**Linear axis with carriage, 700 mm stroke**

**Who needs it and why**
- A firm that rents handling cells to packers and moulders. Every hire brings a new crew, tool and cell layout, so the axis is remounted often and driven hard.
- We sell it bare. The customer adds gear motor, brake, switches and guarding.

**Performance**
- Stroke 700 mm, speed 4 m/s.
- Payload 135 kg at 30 m/s².
- Thrust 4,300 N from an input of no more than 192 N m.
- Carriage load 6,350 N, downward or sideways.
- Moments 1,450 N m about the travel direction and 1,900 N m about either cross direction, one at a time.
- Repeatability 0.1 mm.
- Sag under 0.5 mm with 6,350 N midway between supports 1 m apart.
- 25,000 km between overhauls.
- Must survive full thrust against either end of travel.

**Size and mass**
- At most 1,350 mm long, 270 mm wide and 165 mm high.
- At most 45 kg, for two fitters.

**Must fit**
- Gearbox, on either side: adapter flange with a 100 H7 recess and four M8 screws on a 100 mm square; shaft locking set for a 47 H7 bore.
- Existing tool plates: M8 threads in three rows 67.5 mm apart, at 90, 115 and 140 mm each side of the middle, with the outer rows also at 25 mm; two 8 H7 holes 150 mm apart; a key 10 x 50 mm.
- The firm's frame kit: size 10 slots on a 45 mm grid. Nuts must go in after assembly.

**Use and service**
- Dry halls, 5 to 40 °C, light dust, no washing down.
- Worn drive parts are changed without taking the carriage off its guides. The tool may come off.

**Volume and cost**
- 150 a year.
- Works cost at most €2,400, without motor.

**Design reasoning**

## What the numbers ask for

Payload and a carriage of about 8 kg make 143 kg; 143 × 30 = 4,290 N, so thrust and acceleration are one requirement. The input limit fixes the lever: 192 N m / 4,300 N = 44.7 mm. Any drive wheel must stay under 89.3 mm pitch diameter.

The moments load the guides more than the force does. 6,350 N over four blocks is 1.6 kN each. If the side blocks alone resist 1,900 N m of yaw, 236 mm apart, each takes 8.1 kN. If the top blocks alone resist the same moment in pitch, 201 mm apart, each takes 9.5 kN.

## Choosing the layout

| Choice | Option | At the brief's limits | Result |
|---|---|---|---|
| Drive | Ball screw, 40 mm lead | 6,000 rpm at 4 m/s; a 34 mm core over 1.1 m, fixed at one end and supported at the other, whirls near 5,300 rpm | Out |
| | Rack, motor on the carriage | A 15 kg gear motor cuts 30 m/s² to 27 | Out |
| | Toothed belt | 889 rpm, motor stands still | Chosen |
| Guides | Two rails on top | 135 mm apart: roll puts 5.4 kN on a block | Simpler, but more load |
| | One on top, one on the side | 171 mm apart: 4.2 kN on a block | Chosen |
| Far pulley | In a second head | 1,328 mm long before any tension travel | Nearly fills the limit |
| | Inside the beam's end | 1,214 mm long | Chosen |

The side rail costs two brackets and a 54.5 mm overhang. The width is still 239.5 mm.

## A beam that also hides the belt

The 45 mm grid offers a height of 45 or 90 mm. Even a solid 180 × 45 bar would sag 1.4 mm. The hollow 180 × 90 section has an estimated second moment of 4.8 million mm⁴: 6,350 × 1,000³ / (48 × 70,000 × 4.8 million) = 0.39 mm.

Its length is stroke, carriage and two buffers: 700 + 320 + 40 = 1,060 mm. The return belt runs through the middle chamber. Milled windows at mid-length let nuts into the mounting slots once the end plates are on.

Each rail lies against a shoulder in a 1 mm deep seat. Eighteen M6 screws pull it onto one threaded strip in the slot, which saves placing 18 loose nuts.

## Belt, pulleys and drive head

At 10 mm pitch, 28 teeth would give 89.13 mm and take 191.6 N m for full thrust; an estimated 4 N m of drag would then leave some 4,220 N at the carriage, and about 29 m/s². Both pulleys therefore have 27 teeth and 85.94 mm, which gives (192 − 4) N m / 43.0 mm = 4,370 N. A 68 mm bore would leave under 2 mm of steel over the drive pulley's keyway; with 66 mm it is 2.8 mm.

The belt is 50 mm wide, with two offset rows of slanted teeth. It is drawn to 4,470 N a span, which is the pull of the full 192 N m. With the carriage at the head, nearly all the thrust falls on the short span: about 8.6 kN there and 4.2 kN in the other, or 12.8 kN on the pulley. Two 6012 bearings (C = 30 kN) carry 6.4 kN each: (30 / 6.4)³ million turns × 0.27 m = 27,800 km.

The pulley is pressed and keyed on a hollow hub. The key alone would see 192 N m / 33 mm / (32 × 1.9 mm²) = 96 MPa. The hub's bore is 47 H7 over its middle 48 mm and relieved under the bearings, so the locking set grips only inside the pulley. At the key, 6.4 mm of hub and 2.8 mm of pulley hold the set's pressure, an estimated 100 MPa: 100 × 23.5 / 9.2 = 255 MPa. The press fit adds about 206,000 × 0.06 / 66 × 6.4 / 9.2 = 130 MPa in the pulley, and C45 yields at 305. Both sides of the head have the gearbox spigot and threads, and covers close them until one is used.

The buyer's motor must give 192 N m at 889 rpm. Through a 5:1 gearbox that is 38 N m, plus losses, at 4,440 rpm.

## Tensioning inside the beam

The idler turns on two double-row 3206 bearings on a fixed axle. Flats on the axle slide in a fork, and two M10 screws pull it toward the far plate: 12,800 / (2 × 58 mm²) = 110 MPa. The axle bends by 6,400 N × 20.1 mm, which is 49 MPa at 30 mm diameter. The belt's pull presses both end plates onto the beam. A small plate with a pocket locks the screw heads.

The carriage must pass over this end. The belt's back is at 122.9 mm, the idler cover's top at 127.5 and the carriage's relief at 129, so 1.5 mm remains.

## Carriage and clamp

The tool pattern reaches 140 mm each way. The top blocks with their oil cartridges reach 156 mm, and thin stop lugs in front bring the plate to 320 mm.

Each side bracket hangs from an ear by three M8 screws. At 8.1 kN its 15.5 mm neck sees 59 MPa, and the ear about 165 MPa across its screw bores. The side blocks have 0.3 mm of play up and down in their seats, so they settle on the rail before tightening.

Both belt ends lie in one grooved jaw, nine teeth each: 8,600 / (9 × 46 × 6.6) = 3.1 MPa of shear at the tooth roots.

## Made 150 times a year

The cost aim allows one dedicated tool, the beam's die, for 159 m a year. A cast head would still need its bearing seats, spigots and tunnel milled, so it is cut from plate. Pulleys come finish-bored from the belt's maker.

| Pieces | Material | Process | What it asks |
|---|---|---|---|
| Beam | aluminium 6063-T6 | extruded, sawn, milled, tapped | both rail seats in one holding |
| End plates, head housing and covers, idler housing and cover, carriage plate, brackets, clamp saddle and jaw | aluminium 6061-T6 | milled; all but the clamp anodised | cutter radii in pockets; few set-ups |
| Tension guard | aluminium 6061-T6 | laser-cut, pocket milled, anodised | flat outline |
| Drive hub, idler sleeve, idler axle | steel C45 | turned, seats ground, blackened | hub and axle also milled |
| Spacers | steel C45 | turned, blackened | plain rings |
| Nut strips | steel C45 | sawn flat bar, drilled, tapped, zinc-plated | stock section |

Rails, blocks, bearings, pulleys, belt, buffers and screws are bought. There are no cables or hoses. Switches fit the free slots, and two M5 threads in the carriage's edge take their flag.

## Assembly and belt change

1. Strips, rails and blocks go on the beam; then the idler housing, the idler and the far plate.
2. The hub and pulley slide into the one-piece head through one of its bearing seats. The head is screwed to its plate, and the plate to the beam.
3. The belt is threaded and its ends are laid in the open jaw. Four M4 screws close the saddle on them.
4. Idler cover, carriage plate and brackets follow, then tensioning, guard and head covers.

To change the belt, take the tool off, slacken the belt, draw four pins and remove twelve screws. The clamp drops onto the beam and the carriage rolls clear, still on its rails.

## Check against the brief

- **Stroke:** met, 700 mm between buffers.
- **Speed:** to be tested; 889 rpm, which is 4,440 at the motor through 5:1.
- **Thrust and input:** to be tested; (192 − 4) N m / 43.0 mm = 4,370 N at the carriage. The 4 N m of drag are an estimate, and so is the locking set's pressure on the hub. At that pressure the pulley yields over its keyway: its fit or steel must change.
- **Acceleration with 135 kg:** to be tested; 4,370 / 143 = 30.6 m/s², and about 30 once the belt and pulleys, which also speed up, are counted. That leaves nothing to spare, so the drag has to be measured.
- **Load and moments:** to be tested. The blocks' M6 screws hold by friction at least an estimated 1.3 times these moments, and the bought block takes no more screws. The beam's corners stand on 3.4 mm webs, still to be calculated. The ears' 165 MPa reverses, and 6061-T6 endures some 97: they must be thicker, unless the top blocks prove to share the yaw.
- **Sag:** to be tested; estimate 0.39 mm.
- **Repeatability:** to be tested; the pulley grooves have 0.04 mm of play.
- **Overhaul life:** pulley bearings 27,800 km. Belt to be tested. Guide blocks miss it if the top pair alone bears full pitch throughout: (35 / 9.5)³ × 50 km = 2,500 km. They must be larger, unless load sharing and the customer's duty cycle, not yet known, show 25,000.
- **Full thrust at the ends:** to be tested. The buffers cannot stop a run at full speed (½ × 143 × 4² = 1,140 J), so the controller must brake first. Should it fail, 143 kg hits the end at up to 4 m/s and may break loose. The brief asks the ends to bear the thrust, not such a run, and leaves brake, switches and guarding to the customer; the manual, not yet written, must give him this energy and call for guarding that withstands it. The hazard stays open until he confirms both.
- **Size:** met, 1,214 × 239.5 × 147 mm of 1,350 × 270 × 165.
- **Mass:** met, 39.8 kg of 45.
- **Gearbox, tool plates, frame kit:** met; 99.98 mm spigot, M8 on a 100 mm square, 47 H7 bore; M8 rows 67.5 mm apart, 8 H7 holes 150 mm apart, 10 × 50 mm keyway; size 10 slots at 45 mm, with nut windows.
- **Dry, dusty halls:** to be tested. Blocks and bearings are sealed, but the upper belt runs open. From 5 to 40 °C the beam grows 0.4 mm more than the belt's cords; what this does to the tension has to be calculated.
- **Drive service:** met. The belt is changed as described; with it off, the head or the idler comes out at its own end of the beam.
- **Volume:** not shown; the processes need one die, but the machine hours for 150 a year are still to be added up.
- **Cost:** not costed; quotes against the €2,400 are needed before release. The single die, milled plate and bought pulleys serve it.

design.py (build123d, millimetres) builds the pieces and their assembly, and ends with product, the parts list, where each made piece names the folder of its shop programs. Its other words: bodies: what moves as one, the first standing still; joins: how the copies of a body hold; joints: a tree, each at 0 in the pose drawn; stops: copies that meet at the end of a range; couples: gears, screws, belts and cables; order: each copy with the way it comes from, and how far; show: about six seconds of the product at work; stands: false if it is held, hung or bolted down; mounted: what a wall, door or bench holds; in_place: wound, tied or threaded where it sits; carries: the load of its use; yearly: how many are made in a year; spec: the ratings, loads, sizes and flows of such a product; tools: tool points with their payload. Part 1 of 2:

FILE: design.py
"""Belt-driven linear axis: a 90 x 180 beam, two size 25 ball guides at right angles, 700 mm of stroke.

x runs along the beam from its head end, the side rail lies toward -y, and the beam's underside is z = 0.
The axis is sold bare. The buyer's planetary gearbox comes with an adapter flange and a locking set for its own pilot and shaft;
that flange has a 100 H7 recess, and takes the place of either head cover on the head's spigot.
"""

from functools import cache
from math import cos, radians, sin, sqrt, tan

from build123d import *


def grid(xs, ys):
    return [(x, y) for x in xs for y in ys]


def both(*sizes):
    return sorted(sign * size for size in sizes for sign in (-1, 1))


# Metric screws, by thread diameter
PITCH = {4: 0.7, 5: 0.8, 6: 1.0, 8: 1.25, 10: 1.5}
TAP_DRILL = {4: 3.3, 5: 4.2, 6: 5.0, 8: 6.8, 10: 8.5}
CLEARANCE = {4: 4.5, 6: 6.6, 8: 9.0, 10: 11.0}
COUNTERBORE = {4: (8, 4.2), 6: (11, 6.5), 8: (14, 8.2)}  # diameter, depth
COUNTERSINK = {4: 9.0, 8: 18.0}
CAP_HEAD = {4: (7, 3), 6: (10, 5), 8: (13, 6)}  # ISO 4762: head, key
SUNK_HEAD = {4: (8.96, 2.5), 8: (17.92, 5)}  # ISO 10642: head, key
RUN_OUT = 3  # pitches drilled past a blind thread
LEAD_IN = 0.5

# Travel
STROKE = 700
CARRIAGE_L = 320
BUFFER_D, BUFFER_L = 25, 20
CARRIAGE_X = BUFFER_L + CARRIAGE_L / 2

# Beam: 45 mm grid, slot size 10
BEAM_L, BEAM_W, BEAM_H, BEAM_R = STROKE + CARRIAGE_L + 2 * BUFFER_L, 180, 90, 3
GRID = 45
INNER_SLOT, OUTER_SLOT = GRID / 2, 1.5 * GRID
SLOT_MOUTH, SLOT_W, SLOT_LIP, SLOT_DEPTH, SLOT_BEVEL = 10.2, 20.2, 6, 14, 4  # each corner of the beam stands on the web between two bevels
SLOT_RECESS_W, SLOT_RECESS = 14, 0.5
SKIN, SLOT_WALL, WEB, CHAMBER_W, CHAMBER_R = 4, 3.7, 4.5, 86, 1  # chambers
PORT_BOSS_D, PORT_FILL = 15, 12
PORTS = grid(both(OUTER_SLOT), (INNER_SLOT, OUTER_SLOT))  # y, z
PORT_THREAD = 28
NUT_WINDOW_L, NUT_WINDOW_W, NUT_WINDOW_R, NUT_WINDOW_DEPTH = 27, 19.5, 4.5, 7
FLOOR_WINDOWS, BACK_WINDOWS = both(INNER_SLOT, OUTER_SLOT), (INNER_SLOT, OUTER_SLOT)  # y and z of the other mounting slots' windows
IDLER_POCKET_L, IDLER_POCKET_W, IDLER_POCKET_DEPTH = 116, 84.4, 18.5
POCKET_R = 6.5

# Guides: size 25 profile rail and narrow high block, ISO 12090-1
RAIL_W, RAIL_H, RAIL_NECK, RAIL_CROWN = 23, 22, 15, 16.5
RAIL_PITCH, RAIL_END, RAIL_HOLE, RAIL_BORE, RAIL_BORE_DEPTH = 60, 20, 7, 11, 9
RAIL_HOLES = list(range(RAIL_END, BEAM_L, RAIL_PITCH))
RAIL_GAP = 1  # at each end: the end plates seat on the beam, however the rail is cut
RAIL_L = BEAM_L - 2 * RAIL_GAP
RAIL_SEAT_DEPTH, RAIL_SEAT_PLAY = 1, 0.2  # both seats are milled in one holding; each rail lies against one shoulder
RAIL_SEAT = (OUTER_SLOT - RAIL_W / 2, OUTER_SLOT + RAIL_W / 2 + RAIL_SEAT_PLAY)  # y on the top face, z on the side face
TOP_FOOT_Z, SIDE_FOOT_Y = BEAM_H - RAIL_SEAT_DEPTH, RAIL_SEAT_DEPTH - BEAM_W / 2
BLOCK_W, BLOCK_H, BLOCK_L, BLOCK_BODY_L, BLOCK_GAP, BLOCK_PLAY = 48, 40, 84, 58, 5.5, 0.04
BLOCK_HOLES, BLOCK_THREAD = grid(both(17.5), both(17.5)), 8
CAP_W, CAP_H, CAP_L = 47, 35, (BLOCK_L - BLOCK_BODY_L) / 2
OILER_L, OILER_H, OILER_MOUTH_L, OILER_PLAY = 13.5, 34, 5, 0.5  # E2 cartridge; it oils the block, whose grease port stays plugged
FILLER_D, FILLER_DEPTH = 7, 0.5
PLUG_D, PLUG_L, PLUG_Z = 9, 2, 29.5
PLUG_SHANK, PLUG_THREAD, PLUG_PITCH = 9, 11, 0.75  # M6 x 0.75 grease port
RETURN_BORES, RETURN_D, BALL_WAY_D = grid(both(18.5), (12, 23)), 7.5, 5.8
STRIP_L, STRIP_W, STRIP_T = BEAM_L - 10, 15, 6

# Belt: pitch 10, two offset rows of slanted, round teeth; the pulleys and the clamp's jaw have the same form as grooves
BELT_PITCH, BELT_W, BELT_BACK = 10, 50, 2.3
TOOTH_H, TOOTH_R, FLANK_ANGLE, SLANT_ANGLE, MOUTH_R = 3.8, 3, 15, 32, 1
SLANT = tan(radians(SLANT_ANGLE))  # mm along the belt for a mm across it

# Pulleys: the belt maker's own, with the close groove for positioning, bought finish-bored
TEETH, PULLEY_D, ROW_W, GROOVE_PLAY = 27, 84.1, 26, 0.04
FEED = TEETH * BELT_PITCH
TWIST = SLANT * 360 / FEED  # degrees a mm
DRIVE_BORE, IDLER_BORE, COLLAR_STEP = 66, 70, 2  # H7
HUB_PRESS, SLEEVE_PRESS = 0.06, 0.04  # s6 and p6
KEY_W, KEY_H, KEY_L, KEY_SEAT, KEYWAY_DEPTH = 8, 5, 40, 3.1, 2.2  # DIN 6885-3 A, low form for thin walls

# End plates
PLATE_T, PLATE_H, PLATE_FOOT_R = 15, 138, 3
SHOULDER_Y, SHOULDER_R, SHOULDER_ANGLE, SHOULDER_FOOT = 55, 20, 20, 88
BUFFER_Z, HEAD_BUFFER_Y, FAR_BUFFER_Y = PLATE_H - BUFFER_D / 2, 47.5, 55
FAR_STUD_L, BUFFER_PLATE_D, BUFFER_PLATE_T = 20, 23, 2
HEAD_STUD_L = 14  # ends inside the plate, clear of the cover screws
WINDOW_L, WINDOW_H, WINDOW_OFFSET = 60, 14, 43  # belt windows

# Drive head
HEAD, HEAD_W, HEAD_R = 119, 90, 9.5
DRIVE_X, AXIS_Z = -PLATE_T - HEAD / 2, PLATE_H - HEAD / 2
SPIGOT_D, SPIGOT_H, SPIGOT_EDGE = 99.98, 2, 0.3
FLANGE_HOLES, FLANGE_THREAD = grid(both(50), both(50)), 16
COVER_T, COVER_GAP, COVER_PLAY = 5, 0.2, 0.4
TUNNEL_H, TUNNEL_W, TUNNEL_R, BELT_ROOM_D = 110, 53, 8.5, 98
CHEEK_THREAD = 25  # flange threads that open into the tunnel
HEAD_SCREWS, HEAD_THREAD = grid(both(37), both(35)), 16  # y, z from the pulley's axis
HEAD_DOWELS, DOWEL_D, DOWEL_L, DOWEL_DEPTH = grid(both(37), [-20]), 6, 16, 8.5  # blind at both ends
REAM_RUN_OUT, REAM_STOCK = 0.7, 0.2
DRIVE_BEARING = (60, 95, 18)  # 6012
BEARING_PRESS, BEARING_PLAY = 0.026, 0.02  # the turning inner rings on n5, as the hub is hollow; the standing outer rings slide in H7
SHOULDER_BORE, SEAT_FLOOR = 89, 28.5  # each outer ring has a shoulder behind it, which the pulley passes
END_PLAY = 0.2  # the hub's shoulders hold the bearings this much further apart than the housing's
JOURNAL_Y = SEAT_FLOOR + END_PLAY / 2
HUB_L = 2 * (JOURNAL_Y + DRIVE_BEARING[2])
HUB_BORE = 47.025  # 47 H7 through, for the gearbox shaft's locking set; the pulley closes it from its upper limit
GRIP_L, HUB_MOUTH = 48, 48  # the bore is relieved under both bearings, so the locking set grips only inside the pulley

# Idler end
CENTRES = STROKE + 380  # the tension screws set it from 8 less to 6 more
IDLER_X = DRIVE_X + CENTRES
HOOD_L, HOOD_W, HOOD_SEAM, HOOD_TOP, HOOD_BEVEL = 135, 82, 105, 127.5, 1
HOOD_X = BEAM_L - HOOD_L
HOOD_CHANNEL_W, HOOD_ROOF = 60, 2
HOOD_SCREWS, HOOD_THREAD = grid((17, 67, 117), both(35)), 9
FOOT_W, FOOT_T, FOOT_R = 90, 4, 4
BRIDGE_L, FORK_R, CHEEK_Y = 20, 8.5, 29
BRIDGE_SCREWS = grid([9], both(INNER_SLOT))
FORK_X, FORK_W, FORK_BOTTOM = 27, 84, 47
FORK_SCREWS, FORK_THREAD = grid(both(35.5), [54]), 14  # y, z
GUIDE_X, GUIDE_R, GUIDE_Y, GUIDE_PLAY = 68, 25, 51, 0.2  # the axle's slots
IDLER_BEARING = (30, 62, 23.8)  # 3206, two rows
SLEEVE_L, SLEEVE_BORE, SLEEVE_LAND = 56, 56, 5
SLEEVE_SEAT_PRESS = 0.01  # the pulley closes the seats by 0.015 more, to N7
AXLE_D = IDLER_BEARING[0] - 0.014  # g6: the inner rings stand still, and slide on
AXLE_L, AXLE_FLATS, AXLE_SHOULDER = 83, 20, 28.8
SPACER_D, SPACER_BORE = 38, 30.2
SIDE_SPACER_L = AXLE_SHOULDER - SLEEVE_LAND / 2 - IDLER_BEARING[2]
TENSION_D, TENSION_L, TENSION_Y = 10, 80, 34.5  # the belt's pull swings them by 33 MPa at most, of 51 that they endure
TENSION_BORE = (24, 6)  # room for a 16 mm socket
HEX_FLATS, HEX_H = 16, 6.4  # ISO 4017 M10
WASHER = (10.5, 20, 2)  # ISO 7089 M10
GUARD_L, GUARD_H, GUARD_T, GUARD_R = 112, 35, 5, 4  # behind the far end plate
GUARD_SCREW_Y, GUARD_THREAD = 50.5, 9
LOCK_L, LOCK_W, LOCK_R, LOCK_DEPTH = 90, HEX_FLATS + 0.5, 4.5, 3

# Carriage plate; x from its middle
TABLE_Z, UNDER_Z, PAD_W, PAD_H = 147, 122, 40, 1
DECK_Z = TABLE_Z - PAD_H
BACK_Y, FRONT_Y, EDGE_BEVEL = BEAM_W / 2 + 5, -BEAM_W / 2 - 54.5, 2
NOTCH_Y, NOTCH_R = -BACK_Y, 5.5
PAD_ROWS = (-OUTER_SLOT, 0, OUTER_SLOT)
LOAD_HOLES = grid(both(90, 115, 140), PAD_ROWS) + grid(both(25), both(OUTER_SLOT))
LOCATORS, LOCATOR_D, LOCATOR_DEPTH = grid(both(75), [0]), 8, 15  # 8 H7
LOAD_KEY_L, LOAD_KEY_W, LOAD_KEY_DEPTH = 50, 10, 5  # for a key DIN 6885 10 x 8
FLAG_HOLES, FLAG_THREAD = grid(both(10), [134]), 12  # x, z in the back edge, for a switch flag
TOP_BLOCK_X, TOP_BORE_DEPTH = 100.5, 8.5
TOP_BLOCK_SCREWS = [(at + x, OUTER_SLOT + y) for at in both(TOP_BLOCK_X) for x, y in BLOCK_HOLES]
SEAT_Z, SEAT_X, SEAT_Y, SEAT_PLAY = TOP_FOOT_Z + BLOCK_H, 40, 43, 0.05  # block seats, with room to draw the grease plugs
SEAT_EDGE = OUTER_SLOT + BLOCK_W / 2 + SEAT_PLAY
RELIEF_X = 24  # room for the idler cover

# Stop lugs: at each end the plate reaches down in front of the top block's oil cartridge, and takes the whole buffer
LUG_T, LUG_Z = 3.5, BUFFER_Z - BUFFER_D / 2
LUG_EDGES = {-1: HEAD_BUFFER_Y + BUFFER_D / 2, 1: FAR_BUFFER_Y + BUFFER_D / 2}  # by end: from SEAT_Y to this y
NOSE_L, NOSE_RELIEF_L, NOSE_Z = 13, 17, TOP_FOOT_Z + OILER_H + 1  # the lug's root, over the cartridge

# Side brackets
BRACKET_L, BRACKET_T, BRACKET_TOP, BRACKET_BOTTOM = 84, 30, 126, TABLE_Z - 108.5
BRACKET_X = (CARRIAGE_L - BRACKET_L) / 2
BRACKET_BEVEL, BRACKET_EDGE, LIP_Y = 4, 1, -120
SIDE_SEAT_Y = SIDE_FOOT_Y - BLOCK_H
LIP_PLAY = 0.3  # above and below: the side blocks find their own height in the seat
SIDE_SEAT_Z = (OUTER_SLOT - BLOCK_W / 2 - LIP_PLAY, OUTER_SLOT + BLOCK_W / 2 + LIP_PLAY)
BRACKET_SCREWS, BRACKET_BORE, BRACKET_THREAD = grid((-27, 0, 27), [-130]), (15, 9), 22
EAR_SCREWS = [(at + x, y) for at in both(BRACKET_X) for x, y in BRACKET_SCREWS]

# Belt clamp: each end of the belt lies in nine grooves. It is closed in the open by four screws of its own, before the plate goes on;
# with its pins drawn and the twelve long screws out it drops on the beam, and the carriage rolls off it.
CLAMP_L, CLAMP_W, CLAMP_CORNER, CLAMP_PLAY = 180, 80, 5, 0.3
CLAMP_X = (CLAMP_L - CARRIAGE_L) / 2
CLAMP_TOP, CLAMP_SEAM, CLAMP_BOTTOM = 127, 116.4, 103
CLAMP_ROW = 34
CLAMP_SCREWS, CLAMP_BORE = grid(both(25, 55, 82.5), both(CLAMP_ROW)), (11, 7)
CLOSING_SCREWS, CLOSING_BORE = grid(both(69), both(CLAMP_ROW)), (8, 6)
CLAMP_PINS, PIN_D, PIN_L = grid(both(40), both(CLAMP_ROW)), 5, 28
PIN_PRESS, PIN_PLAY, PIN_THREAD = 0.02, 0.05, (3, 6)  # pull dowels: tight in the saddle and free in the plate
LAND_Z = AXIS_Z + PULLEY_D / 2
SADDLE_CHANNEL_W, JAW_RELIEF_W = 51, 4
BELT_SQUEEZE = 0.3  # with the saddle seated on the jaw
SADDLE_ROOF = LAND_Z + BELT_BACK - BELT_SQUEEZE


# Shared features


def tapped(size, depth):
    """A blind thread at each current location."""
    Hole(size / 2, depth)
    Hole(TAP_DRILL[size] / 2, depth + RUN_OUT * PITCH[size])


def reamed(diameter, depth):
    """A blind H7 hole at each current location."""
    Hole(diameter / 2, depth)
    Hole((diameter - REAM_STOCK) / 2, depth + REAM_RUN_OUT)


def counterbored(size, bore=None):
    """A cap screw's through hole at each current location."""
    diameter, depth = bore or COUNTERBORE[size]
    CounterBoreHole(CLEARANCE[size] / 2, diameter / 2, depth)


def countersunk(size):
    CounterSinkHole(CLEARANCE[size] / 2, COUNTERSINK[size] / 2, counter_sink_angle=90)


def rounded(corners):
    """A face through corners (x, y) or (x, y, radius)."""
    face = Face(Wire.make_polygon([corner[:2] for corner in corners]))
    for x, y, radius in (corner for corner in corners if len(corner) == 3):
        face = face.fillet_2d(radius, [face.vertices().sort_by_distance((x, y, 0))[0]])
    return face if face.normal_at().Z > 0 else -face


def symmetric(half):
    """The corners of an outline from its right half."""
    return half + [(-x, *rest) for x, *rest in reversed(half)]


def tube_section(bore, outside, start, end, edge=LEAD_IN):
    """Radius and height round the wall of a chamfered tube."""
    a, b = bore / 2, outside / 2
    return [(a, start + edge), (a + edge, start), (b - edge, start), (b, start + edge),
            (b, end - edge), (b - edge, end), (a + edge, end), (a, end - edge)]


def turned(section):
    with BuildPart() as piece:
        with BuildSketch(Plane.XZ):
            add(rounded(section))
        revolve(axis=Axis.Z)
    return piece.part


# Beam


@cache
def beam_section():
    """The extrusion about its middle: twelve slots, four screw ports, and the belt's return chamber."""
    slots = [Location((y, side * BEAM_H / 2), 90 - 90 * side) for y in both(INNER_SLOT, OUTER_SLOT) for side in (1, -1)]
    slots += [Location((side * BEAM_W / 2, z), -90 * side) for z in both(INNER_SLOT) for side in (1, -1)]
    ports = [(y, z - BEAM_H / 2) for y, z in PORTS]
    slot = [(SLOT_RECESS_W / 2, 0), (SLOT_RECESS_W / 2 - SLOT_RECESS, -SLOT_RECESS), (SLOT_MOUTH / 2, -SLOT_RECESS),
            (SLOT_MOUTH / 2, -SLOT_LIP), (SLOT_W / 2, -SLOT_LIP), (SLOT_W / 2, SLOT_BEVEL - SLOT_DEPTH),
            (SLOT_W / 2 - SLOT_BEVEL, -SLOT_DEPTH)]
    wide, deep, bevel = SLOT_W / 2 + SLOT_WALL, SLOT_DEPTH + SLOT_WALL, SLOT_BEVEL + 1
    with BuildSketch() as chambers:
        Rectangle(BEAM_W - 2 * SKIN, BEAM_H - 2 * SKIN)
        with Locations(slots):
            add(rounded(symmetric([(wide, 0), (wide, bevel - deep), (wide - bevel, -deep)])), mode=Mode.SUBTRACT)
        with Locations(ports):
            Circle(PORT_BOSS_D / 2, mode=Mode.SUBTRACT)
        with GridLocations(2 * OUTER_SLOT + PORT_FILL, GRID + PORT_FILL, 2, 2):
            Rectangle(PORT_FILL, PORT_FILL, mode=Mode.SUBTRACT)
        with Locations(grid(both((CHAMBER_W + WEB) / 2), [0])):
            Rectangle(WEB, BEAM_H, mode=Mode.SUBTRACT)
    with BuildSketch() as section:
        RectangleRounded(BEAM_W, BEAM_H, BEAM_R)
        with Locations(slots):
            add(rounded(symmetric(slot)), mode=Mode.SUBTRACT)
        add([room.fillet_2d(CHAMBER_R, room.vertices()) for room in chambers.faces()], mode=Mode.SUBTRACT)
        with Locations(ports):
            Circle(TAP_DRILL[8] / 2, mode=Mode.SUBTRACT)
    return section.face()


def idler_pocket(past=0):
    start, side = BEAM_L - IDLER_POCKET_L, IDLER_POCKET_W / 2
    return [(BEAM_L + past, side), (start, side, POCKET_R), (start, -side, POCKET_R), (BEAM_L + past, -side)]


def make_beam():
    front, back = Plane.XZ.offset(BEAM_W / 2), Plane.XZ.offset(-BEAM_W / 2)
    with BuildPart() as beam:
        with BuildSketch(Plane.YZ):
            with Locations((0, BEAM_H / 2)):
                add(beam_section())
        extrude(amount=BEAM_L)
        with BuildSketch(Plane.XY.offset(BEAM_H)):
            add(rounded(idler_pocket()))
        extrude(amount=-IDLER_POCKET_DEPTH, mode=Mode.SUBTRACT)
        for face in (Plane.XY.offset(BEAM_H), front):
            with BuildSketch(face):
                with Locations((0, RAIL_SEAT[0])):
                    Rectangle(BEAM_L, RAIL_W + RAIL_SEAT_PLAY, align=Align.MIN)
            extrude(amount=-RAIL_SEAT_DEPTH, mode=Mode.SUBTRACT)
        # Slot nuts are fed in through these windows once the end plates are on.
        for face, slots in ((front, [INNER_SLOT]), (back, BACK_WINDOWS), (Plane.XY, FLOOR_WINDOWS)):
            with BuildSketch(face):
                with Locations(grid([BEAM_L / 2], slots)):
                    RectangleRounded(NUT_WINDOW_L, NUT_WINDOW_W, NUT_WINDOW_R)
            extrude(amount=NUT_WINDOW_DEPTH, both=True, mode=Mode.SUBTRACT)
        with Locations(Plane.YZ, Plane.YZ.offset(BEAM_L)), Locations(PORTS):
            Cylinder(4, 2 * PORT_THREAD, mode=Mode.SUBTRACT)
    return beam.part


def make_nut_strip():
    with BuildPart() as strip:
        with Locations((BEAM_L / 2, 0, -STRIP_T / 2)):
            Box(STRIP_L, STRIP_W, STRIP_T)
        with Locations(grid(RAIL_HOLES, [0])):
            Hole(3)
    return strip.part


# End plates: x across the beam, y up, z along the beam


def end_plate_outline():
    lean = radians(SHOULDER_ANGLE)
    crest = Vector(SHOULDER_Y + SHOULDER_R * cos(lean), PLATE_H - SHOULDER_R * (1 - sin(lean)))
    down, foot = Vector(sin(lean), -cos(lean)), Vector(BEAM_W / 2, SHOULDER_FOOT)
    reach = foot - crest - Vector(cos(lean), sin(lean)) * SHOULDER_R
    hollow = crest + down * (reach.dot(down) - sqrt(SHOULDER_R**2 - reach.cross(down).length ** 2))
    with BuildSketch() as outline:
        with BuildLine():
            FilletPolyline((0, 0), (BEAM_W / 2, 0), foot, radius=PLATE_FOOT_R)
            RadiusArc(foot, hollow, SHOULDER_R)
            Line(hollow, crest)
            RadiusArc(crest, (SHOULDER_Y, PLATE_H), -SHOULDER_R)
            Line((SHOULDER_Y, PLATE_H), (0, PLATE_H))
            mirror(about=Plane.YZ)
        make_face()
    return outline.face()


def make_drive_end_plate():
    with BuildPart() as plate:
        extrude(end_plate_outline(), PLATE_T, dir=(0, 0, 1))
        with BuildSketch():
            with Locations((0, AXIS_Z)), Locations(grid([0], both(WINDOW_OFFSET))):
                SlotOverall(WINDOW_L, WINDOW_H)
        extrude(amount=PLATE_T, mode=Mode.SUBTRACT)
        with Locations([Location((y, z, 0), (180, 0, 0)) for y, z in PORTS]):
            counterbored(8)
        with Locations((0, AXIS_Z, PLATE_T)), Locations(HEAD_SCREWS):
            counterbored(8)
        with Locations([Location((y, AXIS_Z + z, 0), (180, 0, 0)) for y, z in HEAD_DOWELS]):
            reamed(DOWEL_D, DOWEL_DEPTH)
        with Locations(grid(both(HEAD_BUFFER_Y), [BUFFER_Z])):
            Hole(4)
    return plate.part


def make_far_end_plate():
    with BuildPart() as plate:
        extrude(end_plate_outline(), PLATE_T, dir=(0, 0, 1))
        with Locations((0, 0, PLATE_T)):
            with Locations(PORTS):
                counterbored(8)
            with Locations(grid(both(TENSION_Y), [AXIS_Z])):
                counterbored(TENSION_D, TENSION_BORE)
            with Locations(FORK_SCREWS):
                counterbored(6)
            with Locations(grid(both(GUARD_SCREW_Y), [AXIS_Z])):
                tapped(4, GUARD_THREAD)
            with Locations(grid(both(FAR_BUFFER_Y), [BUFFER_Z])):
                Hole(4)
    return plate.part


def make_tension_guard():
    """Its pocket goes over the flats of both tension screws, and locks them at every sixth of a turn."""
    with BuildPart() as guard:
        with BuildSketch():
            RectangleRounded(GUARD_L, GUARD_H, GUARD_R)
        extrude(amount=GUARD_T)
        with BuildSketch():
            RectangleRounded(LOCK_L, LOCK_W, LOCK_R)
        extrude(amount=LOCK_DEPTH, mode=Mode.SUBTRACT)
        with Locations((0, 0, GUARD_T)), Locations(grid(both(GUARD_SCREW_Y), [0])):
            countersunk(4)
    return guard.part


# Drive head: x toward the beam, y up, z along the pulley's axis


def head_outline(gap=0):
    half = HEAD / 2
    return [(half - gap, -half), (half - gap, half), (-half, half, HEAD_R), (-half, -half, HEAD_R)]


def make_head_housing():
    seat, face = (DRIVE_BEARING[1] + BEARING_PLAY) / 2, HEAD_W / 2 + SPIGOT_H
    with BuildPart() as housing:
        with BuildSketch():
            add(rounded(head_outline()))
        extrude(amount=HEAD_W / 2, both=True)
        Cylinder(SPIGOT_D / 2, 2 * face)
        with Locations(Location((0, 0, face)), Location((0, 0, -face), (180, 0, 0))):
            CounterBoreHole(SHOULDER_BORE / 2, seat, face - SEAT_FLOOR)
        ends = housing.faces().sort_by(Axis.Z)
        chamfer([end.inner_wires()[0].edge() for end in (ends[0], ends[-1])], LEAD_IN)
        ends = housing.faces().sort_by(Axis.Z)
        chamfer([end.outer_wire().edge() for end in (ends[0], ends[-1])], SPIGOT_EDGE)
        Cylinder(BELT_ROOM_D / 2, TUNNEL_W, mode=Mode.SUBTRACT)
        with BuildSketch(Plane.YZ):
            RectangleRounded(TUNNEL_H, TUNNEL_W, TUNNEL_R)
        extrude(amount=HEAD / 2, mode=Mode.SUBTRACT)
        with Locations(Location((0, 0, HEAD_W / 2)), Location((0, 0, -HEAD_W / 2), (180, 0, 0))):
            with Locations([hole for hole in FLANGE_HOLES if hole[0] < 0]):
                tapped(8, FLANGE_THREAD)
            with Locations([hole for hole in FLANGE_HOLES if hole[0] > 0]):
                Hole(4, CHEEK_THREAD)
        with Locations(Plane.YZ.offset(HEAD / 2)):
            with Locations([(up, across) for across, up in HEAD_SCREWS]):
                tapped(8, HEAD_THREAD)
            with Locations([(up, across) for across, up in HEAD_DOWELS]):
                reamed(DOWEL_D, DOWEL_DEPTH)
    return housing.part


def make_head_cover():
    with BuildPart() as cover:
        with BuildSketch():
            add(rounded(head_outline(COVER_GAP)))
        extrude(amount=COVER_T)
        Hole((SPIGOT_D + COVER_PLAY) / 2, SPIGOT_H + COVER_PLAY)
        chamfer(cover.faces().sort_by(Axis.Z)[0].inner_wires()[0].edges(), LEAD_IN)
        with Locations((0, 0, COVER_T)), Locations(FLANGE_HOLES):
            countersunk(8)
    return cover.part


# Hub, sleeve and axle: z along the axis, the key toward +x


def hub_outside(stock=0):
    """Radius and height along the hub, from the collar's end; stock is left on the ground seats."""
    journal, seat = (DRIVE_BEARING[0] + BEARING_PRESS) / 2 + stock, (DRIVE_BORE + HUB_PRESS) / 2 + stock
    collar, end = DRIVE_BORE / 2 + COLLAR_STEP, HUB_L / 2
    return [(journal - LEAD_IN, end), (journal, end - LEAD_IN), (journal, JOURNAL_Y), (collar, JOURNAL_Y),
            (collar, ROW_W), (seat, ROW_W), (seat, LEAD_IN - JOURNAL_Y), (seat - LEAD_IN, -JOURNAL_Y),
            (journal, -JOURNAL_Y), (journal, LEAD_IN - end), (journal - LEAD_IN, -end)]


def sleeve_outside(stock=0):
    seat, collar, end = (IDLER_BORE + SLEEVE_PRESS) / 2 + stock, IDLER_BORE / 2 + COLLAR_STEP, SLEEVE_L / 2
    return [(collar, end), (collar, ROW_W), (seat, ROW_W), (seat, LEAD_IN - end), (seat - LEAD_IN, -end)]


def hub_inside():
    """Half the bore, from the mouth inward."""
    mouth, end = HUB_MOUTH / 2, HUB_L / 2
    return [(mouth + LEAD_IN, end), (mouth, end - LEAD_IN), (mouth, GRIP_L / 2 + LEAD_IN), (HUB_BORE / 2, GRIP_L / 2)]


def sleeve_inside():
    seat, end = (IDLER_BEARING[1] - SLEEVE_SEAT_PRESS) / 2, SLEEVE_L / 2
    return [(seat + LEAD_IN, end), (seat, end - LEAD_IN), (seat, SLEEVE_LAND / 2), (SLEEVE_BORE / 2, SLEEVE_LAND / 2)]


def hollow(outside, inside):
    return outside + [(r, -z) for r, z in inside] + inside[::-1]


def make_drive_hub():
    with BuildPart() as hub:
        add(turned(hollow(hub_outside(), hub_inside())))
        with BuildSketch(Plane.YZ.offset(DRIVE_BORE / 2 - KEY_SEAT)):
            SlotOverall(KEY_L, KEY_W, rotation=90)
        extrude(amount=KEY_H, mode=Mode.SUBTRACT)
    return hub.part


def make_idler_sleeve():
    return turned(hollow(sleeve_outside(), sleeve_inside()))


def make_idler_axle():
    with BuildPart() as axle:
        Cylinder(AXLE_D / 2, AXLE_L)
        chamfer(axle.edges().filter_by(GeomType.CIRCLE), LEAD_IN)
        with BuildSketch(Plane.YZ):
            with Locations(grid(both(AXLE_FLATS), both(AXLE_SHOULDER + AXLE_FLATS / 2))):
                Rectangle(AXLE_FLATS, AXLE_FLATS)
        extrude(amount=AXLE_FLATS, both=True, mode=Mode.SUBTRACT)
        with Locations(Plane.YZ), Locations(grid([0], both(TENSION_Y))):
            Hole(TENSION_D / 2)
    return axle.part


def make_middle_spacer():
    return turned(tube_section(SPACER_BORE, SPACER_D, 0, SLEEVE_LAND))


def make_side_spacer():
    return turned(tube_section(SPACER_BORE, SPACER_D, 0, SIDE_SPACER_L))


# Idler housing and cover: x from their front face, y and z as in the product


def foot_outline():
    return [(HOOD_L, FOOT_W / 2), (0, FOOT_W / 2, FOOT_R), (0, -FOOT_W / 2, FOOT_R), (HOOD_L, -FOOT_W / 2)]


def fork_opening(past=0):
    return [(HOOD_L + past, CHEEK_Y), (BRIDGE_L, CHEEK_Y, FORK_R), (BRIDGE_L, -CHEEK_Y, FORK_R), (HOOD_L + past, -CHEEK_Y)]


def make_idler_housing():
    """A fork that hangs in the beam's pocket; the axle's flats slide in its two slots."""
    upward = (Align.MIN, Align.CENTER, Align.MIN)
    with BuildPart() as housing:
        with BuildSketch(Plane.XY.offset(BEAM_H)):
            add(rounded(foot_outline()))
        extrude(amount=FOOT_T)
        with Locations((0, 0, BEAM_H)):
            Box(HOOD_L, HOOD_W, HOOD_SEAM - BEAM_H, align=upward)
        with Locations((FORK_X, 0, FORK_BOTTOM)):
            Box(HOOD_L - FORK_X, FORK_W, BEAM_H - FORK_BOTTOM, align=upward)
        with BuildSketch():
            add(rounded(fork_opening()))
        extrude(amount=HOOD_SEAM, mode=Mode.SUBTRACT)
        with BuildSketch(Plane.XY.offset(AXIS_Z)):
            for y in both(GUIDE_Y):
                SlotCenterPoint((HOOD_L, y), (GUIDE_X, y), 2 * GUIDE_R)
        extrude(amount=(AXLE_FLATS + GUIDE_PLAY) / 2, both=True, mode=Mode.SUBTRACT)
        mouth = housing.edges().filter_by(Axis.Y).group_by(Axis.X)[-1]
        chamfer(mouth.filter_by(lambda edge: abs(edge.center().Z - AXIS_Z) < AXLE_FLATS / 2 + GUIDE_PLAY), LEAD_IN)
        with Locations((0, 0, HOOD_SEAM)):
            with Locations(HOOD_SCREWS):
                tapped(4, HOOD_THREAD)
            with Locations(BRIDGE_SCREWS):
                counterbored(6)
        with Locations(Plane.YZ.offset(HOOD_L)), Locations(FORK_SCREWS):
            tapped(6, FORK_THREAD)
    return housing.part


def make_idler_cover():
    with BuildPart() as cover:
        with BuildSketch(Plane.YZ) as section:
            with Locations((0, HOOD_SEAM)):
                Rectangle(HOOD_W, HOOD_TOP - HOOD_SEAM, align=(Align.CENTER, Align.MIN))
                Rectangle(HOOD_CHANNEL_W, HOOD_TOP - HOOD_ROOF - HOOD_SEAM, align=(Align.CENTER, Align.MIN), mode=Mode.SUBTRACT)
            chamfer(section.vertices().group_by(Axis.Y)[-1], HOOD_BEVEL)
        extrude(amount=HOOD_L)
        with Locations((0, 0, HOOD_TOP)), Locations(HOOD_SCREWS):
            counterbored(4)
    return cover.part


# Carriage: x from each piece's middle, y and z as in the product


def carriage_notch(past=0):
    end = CARRIAGE_L / 2 - BRACKET_L
    return [(end, FRONT_Y - past), (end, NOTCH_Y, NOTCH_R), (-end, NOTCH_Y, NOTCH_R), (-end, FRONT_Y - past)]


def carriage_pockets(past=0):
    """Outline and roof of each pocket underneath: a block seat, a seat with the idler's relief, the clamp's seat."""
    end, nose, side, r = CARRIAGE_L / 2 + past, CARRIAGE_L / 2 - NOSE_L, CLAMP_W / 2 + CLAMP_PLAY, POCKET_R
    return [([(-end, LUG_EDGES[-1]), (-nose, LUG_EDGES[-1]), (-nose, SEAT_Y, r), (-SEAT_X, SEAT_Y, r), (-SEAT_X, SEAT_EDGE, r),
              (-end, SEAT_EDGE)], SEAT_Z),
            ([(end, SEAT_EDGE), (SEAT_X, SEAT_EDGE, r), (SEAT_X, SEAT_Y, r), (RELIEF_X, SEAT_Y, r), (RELIEF_X, -SEAT_Y, r),
              (end + 1, -SEAT_Y), (end + 1, SEAT_Y), (nose, SEAT_Y), (nose, LUG_EDGES[1]), (end, LUG_EDGES[1])], SEAT_Z),
            ([(-end, -side), (SEAT_X, -side, r), (SEAT_X, side, r), (-end, side)], CLAMP_TOP)]


def make_carriage_plate():
    with BuildPart() as plate:
        with BuildSketch(Plane.YZ) as section:
            Polygon((BACK_Y, UNDER_Z), (BACK_Y, DECK_Z), (FRONT_Y, DECK_Z), (FRONT_Y, BRACKET_TOP),
                    (FRONT_Y + BRACKET_T, BRACKET_TOP), (FRONT_Y + BRACKET_T, UNDER_Z), align=None)
            chamfer(section.vertices().group_by(Axis.Y)[-1], EDGE_BEVEL)
            with Locations(grid(PAD_ROWS, [DECK_Z])):
                Trapezoid(PAD_W + 2 * PAD_H, PAD_H, 45, align=(Align.CENTER, Align.MIN))
        extrude(amount=CARRIAGE_L / 2, both=True)
        for outline, roof in carriage_pockets() + [(carriage_notch(), TABLE_Z)]:
            extrude(rounded(outline), roof, mode=Mode.SUBTRACT)
        for side, edge in LUG_EDGES.items():
            with Locations((side * (CARRIAGE_L - LUG_T) / 2, SEAT_Y, LUG_Z)):
                Box(LUG_T, edge - SEAT_Y, UNDER_Z - LUG_Z, align=(Align.CENTER, Align.MIN, Align.MIN))
            with Locations((side * (CARRIAGE_L / 2 - LUG_T - NOSE_RELIEF_L / 2), 0, 0)):
                Box(NOSE_RELIEF_L, edge, NOSE_Z, align=(Align.CENTER, Align.MIN, Align.MIN), mode=Mode.SUBTRACT)
        with BuildSketch(Plane.XY.offset(TABLE_Z)):
            SlotOverall(LOAD_KEY_L, LOAD_KEY_W)
        extrude(amount=-LOAD_KEY_DEPTH, mode=Mode.SUBTRACT)
        with Locations((0, 0, TABLE_Z)):
            with Locations(LOAD_HOLES):
                Hole(4)
            with Locations(LOCATORS):
                reamed(LOCATOR_D, LOCATOR_DEPTH)
            with Locations(TOP_BLOCK_SCREWS):
                counterbored(6, (COUNTERBORE[6][0], TOP_BORE_DEPTH))
        with Locations((0, 0, DECK_Z)), Locations(EAR_SCREWS):
            counterbored(8, BRACKET_BORE)
        with Locations((CLAMP_X, 0, DECK_Z)):
            with Locations(CLAMP_SCREWS):
                counterbored(6, CLAMP_BORE)
            with Locations(CLAMP_PINS):
                Hole((PIN_D + PIN_PLAY) / 2)
        with Locations([Location((x, BACK_Y, z), (-90, 0, 0)) for x, z in FLAG_HOLES]):
            tapped(5, FLAG_THREAD)
    return plate.part


def make_side_bracket():
    inner, (low, high) = FRONT_Y + BRACKET_T, SIDE_SEAT_Z
    with BuildPart() as bracket:
        with BuildSketch(Plane.YZ) as section:
            Polygon((FRONT_Y, BRACKET_BOTTOM), (LIP_Y, BRACKET_BOTTOM), (LIP_Y, low), (SIDE_SEAT_Y, low),
                    (SIDE_SEAT_Y, high), (inner, high), (inner, BRACKET_TOP), (FRONT_Y, BRACKET_TOP), align=None)
            chamfer(section.vertices().sort_by_distance((FRONT_Y, BRACKET_BOTTOM))[0], BRACKET_EDGE)
        extrude(amount=BRACKET_L / 2, both=True)
        chamfer(bracket.edges().filter_by(Axis.Z).group_by(Axis.Y)[-1], BRACKET_BEVEL)
        with Locations((0, 0, BRACKET_TOP)), Locations(BRACKET_SCREWS):
            tapped(8, BRACKET_THREAD)
        with Locations(Plane.XZ.offset(-FRONT_Y)), Locations((0, OUTER_SLOT)), Locations(BLOCK_HOLES):
            counterbored(6)
    return bracket.part


def clamp_outline():
    x, y = CLAMP_L / 2, CLAMP_W / 2
    return symmetric([(x - CLAMP_CORNER, -y), (x, CLAMP_CORNER - y), (x, y - CLAMP_CORNER), (x - CLAMP_CORNER, y)])


def make_clamp_saddle():
    with BuildPart() as saddle:
        with BuildSketch(Plane.XY.offset(CLAMP_SEAM)):
            add(rounded(clamp_outline()))
        extrude(amount=CLAMP_TOP - CLAMP_SEAM)
        Box(CLAMP_L, SADDLE_CHANNEL_W, SADDLE_ROOF, align=(Align.CENTER, Align.CENTER, Align.MIN), mode=Mode.SUBTRACT)
        with Locations((0, 0, CLAMP_TOP)):
            with Locations(CLAMP_SCREWS):
                Hole(CLEARANCE[6] / 2)
            with Locations(CLOSING_SCREWS):
                counterbored(4, CLOSING_BORE)
            with Locations(CLAMP_PINS):
                Hole((PIN_D - PIN_PRESS) / 2)
    return saddle.part


def belt_tooth(play=0):
    """A tooth seen across the belt, hanging from its land at y = 0: a round crown between leaning flanks."""
    lean, crown, top = radians(FLANK_ANGLE), TOOTH_R + play / 2, BELT_BACK / 2
    apex = crown - TOOTH_H - crown / sin(lean)
    return rounded([(0, apex, crown), *((x, top) for x in both((top - apex) * tan(lean)))])


def jaw_grooves(side):
    """Where the grooves of one row cross the jaw's middle line."""
    first = (DRIVE_X - CARRIAGE_X - CLAMP_X + (side < 0) * BELT_PITCH / 2) % BELT_PITCH - CLAMP_L / 2
    return [first + k * BELT_PITCH for k in range(-1 - (side > 0), CLAMP_L // BELT_PITCH + (side < 0))]


def jaw_row(grooves, length):
    """A row of grooves in section, with rounded mouths; y = 0 is the land."""
    with BuildSketch() as row:
        Rectangle(length, LAND_Z - CLAMP_SEAM, align=(Align.CENTER, Align.MAX))
        with Locations(grid(grooves, [0])):
            add(belt_tooth(), mode=Mode.SUBTRACT)
        fillet(row.vertices().group_by(Axis.Y)[-1].sort_by(Axis.X)[1:-1], MOUTH_R)
    return row.face()


def make_clamp_jaw():
    with BuildPart() as jaw:
        for side in (1, -1):
            with BuildSketch(Plane.XZ):
                with Locations((0, LAND_Z)):
                    add(jaw_row(jaw_grooves(side), CLAMP_L + BELT_W))
            extrude(amount=BELT_W / 2 / cos(radians(SLANT_ANGLE)), dir=Vector(SLANT, side, 0).normalized())
        Box(2 * CLAMP_L, JAW_RELIEF_W, 2 * CLAMP_TOP, mode=Mode.SUBTRACT)
        Box(CLAMP_L, CLAMP_W, 2 * CLAMP_TOP, mode=Mode.INTERSECT)
        with BuildSketch(Plane.XY.offset(CLAMP_BOTTOM)):
            add(rounded(clamp_outline()))
        extrude(amount=CLAMP_SEAM - CLAMP_BOTTOM)
        with Locations((0, 0, CLAMP_SEAM)):
            with Locations(CLAMP_SCREWS):
                Hole(3)
            with Locations(CLOSING_SCREWS):
                Hole(2)
    return jaw.part


# Bought parts


@cache
def toothed_rim():
    """z along the axis: two rows of helical grooves of opposite hand, half a pitch apart where they meet."""
    with BuildSketch() as section:
        Circle(PULLEY_D / 2)
        with PolarLocations(PULLEY_D / 2, TEETH):
            add(belt_tooth(GROOVE_PLAY), rotation=-90, mode=Mode.SUBTRACT)
        fillet(section.vertices().group_by(lambda corner: round(Vector(corner).length, 2))[-1], MOUTH_R)
    right = Solid.extrude_linear_with_rotation(section.face(), (0, 0, 0), (0, 0, ROW_W), TWIST * ROW_W)
    left = Solid.extrude_linear_with_rotation(section.face().rotate(Axis.Z, 180 / TEETH), (0, 0, 0), (0, 0, ROW_W), -TWIST * ROW_W)
    # Turned so that a groove stands at the top of the placed pulley, where the belt's teeth are counted from.
    return right.rotate(Axis.Z, -90) + left.rotate(Axis.X, 180).rotate(Axis.Z, -90)


def make_pulley(bore, keyed=False):
    with BuildPart() as pulley:
        add(toothed_rim())
        Hole(bore / 2)
        ends = pulley.faces().filter_by(Axis.Z).sort_by(Axis.Z)
        chamfer([end.inner_wires()[0].edge() for end in (ends[0], ends[-1])], LEAD_IN)
        if keyed:
            Box(bore / 2 + KEYWAY_DEPTH, KEY_W, 2 * ROW_W, align=(Align.MIN, Align.CENTER, Align.CENTER), mode=Mode.SUBTRACT)
    return pulley.part


def make_belt():
    """From the drive pulley's axis: x along the beam, y up, z across. Its ends butt in the clamp; drawn endless and without root radii"""
    half, tooth = BELT_W / 2, belt_tooth().translate((0, PULLEY_D / 2))
    teeth = []
    for side in (1, -1):
        straight = Solid.extrude(tooth, (SLANT * half, 0, -side * half))
        wrapped = Solid.extrude_linear_with_rotation(tooth, (0, 0, 0), (0, 0, -side * half), side * TWIST * half)
        for lower in (False, True):  # the belt's teeth are odd in number, so its lower half is half a pitch out of step
            first = (lower != (side < 0)) * BELT_PITCH // 2 - BELT_PITCH
            for along in range(first, CENTRES + FEED // 2 - BELT_PITCH, BELT_PITCH):
                if along + SLANT * half / 2 < CENTRES:
                    placed = Pos(along, 0) * straight
                else:
                    placed = Pos(CENTRES, 0) * Rot(0, 0, (CENTRES - along) * 360 / FEED) * wrapped
                teeth.append(Pos(CENTRES, 0) * Rot(0, 0, 180) * placed if lower else placed)
    with BuildPart() as belt:
        with BuildSketch():
            with Locations((CENTRES / 2, 0)):
                SlotCenterToCenter(CENTRES, PULLEY_D + 2 * BELT_BACK)
                SlotCenterToCenter(CENTRES, PULLEY_D, mode=Mode.SUBTRACT)
        extrude(amount=half, both=True)
        add(teeth)
    return belt.part


def rail_section(play=0):
    """Foot, neck, and a head with four ball tracks."""
    wide, neck, crown, top = RAIL_W / 2 + play, RAIL_NECK / 2 + play, RAIL_CROWN / 2 + play, RAIL_H + play
    with BuildSketch() as section:
        with BuildLine():
            Polyline((0, 0), (wide, 0), (wide, 4.5 + play), (neck, 8.5 + play), (neck, 12.5 - play))
            RadiusArc((neck, 12.5 - play), (wide, 16.5 - play), 6)
            Line((wide, 16.5 - play), (wide, 18.5 + play))
            RadiusArc((wide, 18.5 + play), (crown, top), 5)
            Line((crown, top), (0, top))
            mirror(about=Plane.YZ)
        make_face()
    return section.face()


def make_rail():
    with BuildPart() as rail:
        with BuildSketch(Plane.YZ.offset(RAIL_GAP)):
            add(rail_section())
        extrude(amount=RAIL_L)
        with Locations((0, 0, RAIL_H)), Locations(grid(RAIL_HOLES, [0])):
            CounterBoreHole(RAIL_HOLE / 2, RAIL_BORE / 2, RAIL_BORE_DEPTH)
    return rail.part


def rider(length, width, height):
    """A length of block that straddles the rail; z = 0 is the rail's foot."""
    with BuildPart() as piece:
        with BuildSketch(Plane.YZ) as section:
            with Locations((0, BLOCK_GAP)):
                Rectangle(width, height - BLOCK_GAP, align=(Align.CENTER, Align.MIN))
            chamfer(section.vertices(), LEAD_IN)
            add(rail_section(BLOCK_PLAY), mode=Mode.SUBTRACT)
        extrude(amount=length / 2, both=True)
    return piece.part


def make_ball_block():
    """The steel body, with the return bores of its four ball circuits; the balls are left out"""
    with BuildPart() as block:
        add(rider(BLOCK_BODY_L, BLOCK_W, BLOCK_H))
        with Locations((0, 0, BLOCK_H)), Locations(BLOCK_HOLES):
            tapped(6, BLOCK_THREAD)
        with Locations(Plane.YZ), Locations(RETURN_BORES):
            Hole(RETURN_D / 2)
    return block.part


def make_block_end_caps():
    """Both end caps, the return tubes between them, and the oil cartridge with its square mouth and sunk filler."""
    with BuildPart() as caps:
        with Locations(grid(both((BLOCK_L - CAP_L) / 2), [0])):
            add(rider(CAP_L, CAP_W, CAP_H))
        with Locations(((BLOCK_L + OILER_L) / 2, 0)):
            add(rider(OILER_L, CAP_W, OILER_H))
        with Locations((BLOCK_L / 2 + OILER_L, 0)):
            Box(OILER_MOUTH_L, RAIL_W + 2 * OILER_PLAY, RAIL_H + OILER_PLAY, align=(Align.MAX, Align.CENTER, Align.MIN), mode=Mode.SUBTRACT)
        with Locations(((BLOCK_L + FILLER_D) / 2 + LEAD_IN, 0, OILER_H)):
            Hole(FILLER_D / 2, FILLER_DEPTH)
        with BuildSketch(Plane.YZ):
            with Locations(RETURN_BORES):
                Circle(RETURN_D / 2)
                Circle(BALL_WAY_D / 2, mode=Mode.SUBTRACT)
        extrude(amount=BLOCK_BODY_L / 2, both=True)
        with Locations(Location((-BLOCK_L / 2, 0, PLUG_Z), (0, -90, 0))):
            Hole(3, PLUG_THREAD)
    return caps.part


def make_grease_plug():
    with BuildPart() as plug:
        Cylinder(PLUG_D / 2, PLUG_L, align=(Align.CENTER, Align.CENTER, Align.MIN))
        fillet(plug.edges().sort_by(Axis.Z)[-1], 1.5)
        with BuildSketch(Plane.XY.offset(PLUG_L)):
            RegularPolygon(1.25, 6, major_radius=False)
        extrude(amount=-1, mode=Mode.SUBTRACT)
        Cylinder(3, PLUG_SHANK, align=(Align.CENTER, Align.CENTER, Align.MAX))
    return plug.part


def make_buffer():
    with BuildPart() as buffer:
        Cylinder(BUFFER_D / 2, BUFFER_L, align=(Align.CENTER, Align.CENTER, Align.MIN))
        fillet(buffer.edges().sort_by(Axis.Z)[-1], LEAD_IN)
        Hole(BUFFER_PLATE_D / 2, BUFFER_PLATE_T)
    return buffer.part


def make_buffer_stud(length):
    plate = BUFFER_PLATE_D / 2
    return turned([(0, -length), (3.4, -length), (4, 0.6 - length), (4, 0), (plate, 0), (plate, BUFFER_PLATE_T), (0, BUFFER_PLATE_T)])


def make_bearing_rings(bore, outside, width):
    """The inner ring, and the outer ring with its balls and seals."""
    split, seal = bore / 2 + 0.16 * (outside - bore), outside / 2 - 0.16 * (outside - bore)
    inner = turned(tube_section(bore, 2 * split, 0, width))
    outer = turned([(split + 0.04, LEAD_IN), (seal, LEAD_IN), (seal, 0), (outside / 2, 0, 1), (outside / 2, width, 1),
                    (seal, width), (seal, width - LEAD_IN), (split + 0.04, width - LEAD_IN)])
    return inner, outer


def make_key():
    with BuildPart() as key:
        with BuildSketch(Plane.YZ):
            SlotOverall(KEY_L, KEY_W, rotation=90)
        extrude(amount=KEY_H)
    return key.part


def make_slot_nut():
    """Sliding block for profile slot 10; z = 0 bears under the slot's lips."""
    with BuildPart() as nut:
        with BuildSketch(Plane.YZ):
            add(rounded(symmetric([(6.5, -6), (9.5, -3), (9.5, 0), (4.9, 0), (4.9, 4.5)])))
        extrude(amount=9, both=True)
        Hole(3)
    return nut.part


def make_dowel():
    with BuildPart() as dowel:
        Cylinder(DOWEL_D / 2, DOWEL_L, align=(Align.CENTER, Align.CENTER, Align.MIN))
        chamfer(dowel.edges().filter_by(GeomType.CIRCLE), DOWEL_D / 10)
    return dowel.part

def make_pull_dowel():
    with BuildPart() as pin:
        Cylinder(PIN_D / 2, PIN_L, align=(Align.CENTER, Align.CENTER, Align.MIN))
        chamfer(pin.edges().filter_by(GeomType.CIRCLE), PIN_D / 10)
        with Locations((0, 0, PIN_L)):
            Hole(PIN_THREAD[0] / 2, PIN_THREAD[1])
    return pin.part


@cache
def make_cap_screw(size, length):
    head, key = CAP_HEAD[size]
    edge = size / 10
    with BuildPart() as screw:
        add(turned([(0, -length), (size / 2 - edge, -length), (size / 2, edge - length), (size / 2, 0), (head / 2, 0),
                    (head / 2, size - edge), (head / 2 - edge, size), (0, size)]))
        with BuildSketch(Plane.XY.offset(size)):
            RegularPolygon(key / 2, 6, major_radius=False)
        extrude(amount=-0.55 * size, mode=Mode.SUBTRACT)
    return screw.part


def make_tension_screw():
    shank, flat, corner, edge = TENSION_D / 2, HEX_FLATS / 2, HEX_FLATS / 2 + 1.3, 1
    with BuildPart() as screw:
        add(turned([(0, -TENSION_L), (shank - 0.6, -TENSION_L), (shank, 0.6 - TENSION_L), (shank, 0), (flat, 0), (corner, edge),
                    (corner, HEX_H - edge), (flat, HEX_H), (0, HEX_H)]))
        with BuildSketch():
            RegularPolygon(flat, 6, major_radius=False, rotation=30)
        extrude(amount=TENSION_L, both=True, mode=Mode.INTERSECT)
    return screw.part


def make_washer():
    bore, outside, thickness = WASHER
    with BuildPart() as washer:
        Cylinder(outside / 2, thickness, align=(Align.CENTER, Align.CENTER, Align.MIN))
        Hole(bore / 2)
    return washer.part


@cache
def make_sunk_screw(size, length):
    head, key = SUNK_HEAD[size]
    edge = size / 10
    with BuildPart() as screw:
        add(turned([(0, -length), (size / 2 - edge, -length), (size / 2, edge - length), (size / 2, (size - head) / 2), (head / 2, 0), (0, 0)]))
        with BuildSketch():
            RegularPolygon(key / 2, 6, major_radius=False)
        extrude(amount=-0.44 * size, mode=Mode.SUBTRACT)
    return screw.part


# Places

TO_FAR, TO_HEAD, TO_FRONT, TO_BACK, OVER = Rot(0, 90, 0), Rot(0, -90, 0), Rot(90, 0, 0), Rot(-90, 0, 0), Rot(180, 0, 0)
ACROSS = Location(Plane.YZ)
TOP_RAIL, SIDE_RAIL = Pos(0, OUTER_SLOT, TOP_FOOT_Z), Pos(0, SIDE_FOOT_Y, OUTER_SLOT) * TO_FRONT
RAILS = (TOP_RAIL, SIDE_RAIL)
DRIVE, IDLER = Pos(DRIVE_X, 0, AXIS_Z) * TO_BACK, Pos(IDLER_X, 0, AXIS_Z) * TO_BACK
DRIVE_SIDES, IDLER_SIDES = (DRIVE, DRIVE * OVER), (IDLER, IDLER * OVER)
CARRIAGE, CLAMP, HOOD = Pos(CARRIAGE_X, 0, 0), Pos(CARRIAGE_X + CLAMP_X, 0, 0), Pos(HOOD_X, 0, 0)
# A block's +x end carries its oil cartridge: outward on the top rail, behind the stop lugs, and inward on the side rail.
BLOCKS = [TOP_RAIL * Location((CARRIAGE_X + x, 0), 180 * (x < 0)) for x in both(TOP_BLOCK_X)]
BLOCKS += [SIDE_RAIL * Location((CARRIAGE_X + x, 0), 180 * (x > 0)) for x in both(BRACKET_X)]
HEAD_BUFFERS = [Pos(0, y, BUFFER_Z) * TO_FAR for y in both(HEAD_BUFFER_Y)]
FAR_BUFFERS = [Pos(BEAM_L, y, BUFFER_Z) * TO_HEAD for y in both(FAR_BUFFER_Y)]
FAR_X = BEAM_L + PLATE_T
TENSIONERS = [Pos(FAR_X - TENSION_BORE[1], y, AXIS_Z) * TO_FAR for y in both(TENSION_Y)]

if __name__ == "__main__":
    rail, strip, block, caps = make_rail(), make_nut_strip(), make_ball_block(), make_block_end_caps()
    plug, buffer, cover, bracket = make_grease_plug(), make_buffer(), make_head_cover(), make_side_bracket()
    head_stud, far_stud = make_buffer_stud(HEAD_STUD_L), make_buffer_stud(FAR_STUD_L)
    drive_inner, drive_outer = make_bearing_rings(*DRIVE_BEARING)
    idler_inner, idler_outer = make_bearing_rings(*IDLER_BEARING)
    slot_nut, dowel, pin, screw = make_slot_nut(), make_dowel(), make_pull_dowel(), make_cap_screw
    tension_screw, washer, side_spacer = make_tension_screw(), make_washer(), make_side_spacer()
    sunk = {size: depth for size, (_, depth) in COUNTERBORE.items()}
    assembly = Compound(children=[
        Location() * make_beam(),  # Beam-1
        *[at * Pos(0, 0, RAIL_SEAT_DEPTH - SLOT_LIP) * strip for at in RAILS],  # Nut strip
        *[at * rail for at in RAILS],  # Rail
        *[at * Pos(x, 0, RAIL_H - RAIL_BORE_DEPTH) * screw(6, 25) for at in RAILS for x in RAIL_HOLES],  # Rail screw
        Pos(-PLATE_T, 0, 0) * ACROSS * make_drive_end_plate(),  # Drive end plate-1
        Pos(BEAM_L, 0, 0) * ACROSS * make_far_end_plate(),  # Far end plate-1
        *[Pos(sunk[8] - PLATE_T, y, z) * TO_HEAD * screw(8, 30) for y, z in PORTS],  # End plate screw
        *[Pos(FAR_X - sunk[8], y, z) * TO_FAR * screw(8, 30) for y, z in PORTS],  # End plate screw
        *[at * buffer for at in HEAD_BUFFERS],  # Head buffer
        *[at * head_stud for at in HEAD_BUFFERS],  # Head buffer stud
        *[at * buffer for at in FAR_BUFFERS],  # Far buffer
        *[at * far_stud for at in FAR_BUFFERS],  # Far buffer stud
        DRIVE * OVER * make_head_housing(),  # Head housing-1
        *[Pos(-sunk[8], y, AXIS_Z + z) * TO_FAR * screw(8, 20) for y, z in HEAD_SCREWS],  # Head screw
        *[Pos(-PLATE_T - DOWEL_L / 2, y, AXIS_Z + z) * TO_FAR * dowel for y, z in HEAD_DOWELS],  # Head dowel
        *[at * Pos(0, 0, HEAD_W / 2) * cover for at in DRIVE_SIDES],  # Head cover
        *[at * Pos(x, y, HEAD_W / 2 + COVER_T) * make_sunk_screw(8, 16) for at in DRIVE_SIDES for x, y in FLANGE_HOLES],  # Head cover screw
        *[at * Pos(0, 0, JOURNAL_Y) * drive_outer for at in DRIVE_SIDES],  # Drive bearing outer ring
        *[at * Pos(0, 0, JOURNAL_Y) * drive_inner for at in DRIVE_SIDES],  # Drive bearing inner ring
        DRIVE * make_drive_hub(),  # Drive hub-1
        DRIVE * Pos(DRIVE_BORE / 2 - KEY_SEAT, 0, 0) * make_key(),  # Drive key-1
        DRIVE * make_pulley(DRIVE_BORE, keyed=True),  # Drive pulley-1
        DRIVE * OVER * make_belt(),  # Belt-1
        IDLER * make_idler_sleeve(),  # Idler sleeve-1
        IDLER * make_pulley(IDLER_BORE),  # Idler pulley-1
        *[at * Pos(0, 0, SLEEVE_LAND / 2) * idler_outer for at in IDLER_SIDES],  # Idler bearing outer ring
        *[at * Pos(0, 0, SLEEVE_LAND / 2) * idler_inner for at in IDLER_SIDES],  # Idler bearing inner ring
        IDLER * make_idler_axle(),  # Idler axle-1
        IDLER * Pos(0, 0, -SLEEVE_LAND / 2) * make_middle_spacer(),  # Middle spacer-1
        *[at * Pos(0, 0, AXLE_SHOULDER - SIDE_SPACER_L) * side_spacer for at in IDLER_SIDES],  # Side spacer
        *[at * washer for at in TENSIONERS],  # Tension washer
        *[at * Pos(0, 0, WASHER[2]) * tension_screw for at in TENSIONERS],  # Tension screw
        Pos(FAR_X, 0, AXIS_Z) * ACROSS * make_tension_guard(),  # Tension guard-1
        *[Pos(FAR_X + GUARD_T, y, AXIS_Z) * TO_FAR * make_sunk_screw(4, 12) for y in both(GUARD_SCREW_Y)],  # Guard screw
        HOOD * make_idler_housing(),  # Idler housing-1
        *[HOOD * Pos(x, y, BEAM_H - SLOT_LIP) * slot_nut for x, y in BRIDGE_SCREWS],  # Slot nut
        *[HOOD * Pos(x, y, HOOD_SEAM - sunk[6]) * screw(6, 20) for x, y in BRIDGE_SCREWS],  # Idler housing screw
        *[Pos(FAR_X - sunk[6], y, z) * TO_FAR * screw(6, 20) for y, z in FORK_SCREWS],  # Idler housing screw
        HOOD * make_idler_cover(),  # Idler cover-1
        *[HOOD * Pos(x, y, HOOD_TOP - sunk[4]) * screw(4, 25) for x, y in HOOD_SCREWS],  # Idler cover screw
        *[at * block for at in BLOCKS],  # Ball block
        *[at * caps for at in BLOCKS],  # Block end caps
        *[at * Pos(-BLOCK_L / 2, 0, PLUG_Z) * TO_HEAD * plug for at in BLOCKS],  # Grease plug
        CARRIAGE * make_carriage_plate(),  # Carriage plate-1
        *[CARRIAGE * Pos(x, y, TABLE_Z - TOP_BORE_DEPTH) * screw(6, 16) for x, y in TOP_BLOCK_SCREWS],  # Top block screw
        *[CARRIAGE * Pos(x, 0, 0) * bracket for x in both(BRACKET_X)],  # Side bracket
        *[CARRIAGE * Pos(x, y, DECK_Z - BRACKET_BORE[1]) * screw(8, 30) for x, y in EAR_SCREWS],  # Bracket screw
        *[at * Pos(x, y, SIDE_FOOT_Y - FRONT_Y - sunk[6]) * screw(6, 16) for at in BLOCKS[2:] for x, y in BLOCK_HOLES],  # Side block screw
        CLAMP * make_clamp_saddle(),  # Clamp saddle-1
        CLAMP * make_clamp_jaw(),  # Clamp jaw-1
        *[CLAMP * Pos(x, y, DECK_Z - CLAMP_BORE[1]) * screw(6, 35) for x, y in CLAMP_SCREWS],  # Clamp screw
        *[CLAMP * Pos(x, y, CLAMP_TOP - CLOSING_BORE[1]) * screw(4, 12) for x, y in CLOSING_SCREWS],  # Closing screw
        *[CLAMP * Pos(x, y, DECK_Z - PIN_L) * pin for x, y in CLAMP_PINS],  # Clamp pin
    ])


# Product


def copies(name, last, first=1):
    return [f"{name}-{k}" for k in range(first, last + 1)]


def anodised(folder, finish="#6b6a7f anodised aluminium"):
    return {"folder": folder, "material": "aluminium 6061-T6", "finish": finish}


def blackened(folder):
    return {"folder": folder, "material": "steel C45", "finish": "blackened steel"}


def thread(size, start, end, male=False, pitch=None):
    return {"male": male, "d": size, "pitch": pitch or PITCH[size], "from": start, "to": end}


def put(names, way, travel):
    return {"put": [names] if isinstance(names, str) else names, "from": way, "travel": travel}


def block_unit(k):
    return [f"{name}-{k}" for name in ("Ball block", "Block end caps", "Grease plug")]


def bearing(name, k):
    return [f"{name} bearing inner ring-{k}", f"{name} bearing outer ring-{k}"]


FAR, NEAR, BACK, FRONT, ABOVE = [1, 0, 0], [-1, 0, 0], [0, 1, 0], [0, -1, 0], [0, 0, 1]
GUIDE_BLOCK = "linear guide ball block HGH25CA with E2 oil cartridge"
HEAD_BUFFER = f"rubber buffer {BUFFER_D} x {BUFFER_L} with stud M8 x {FAR_STUD_L}, cut to {HEAD_STUD_L}"
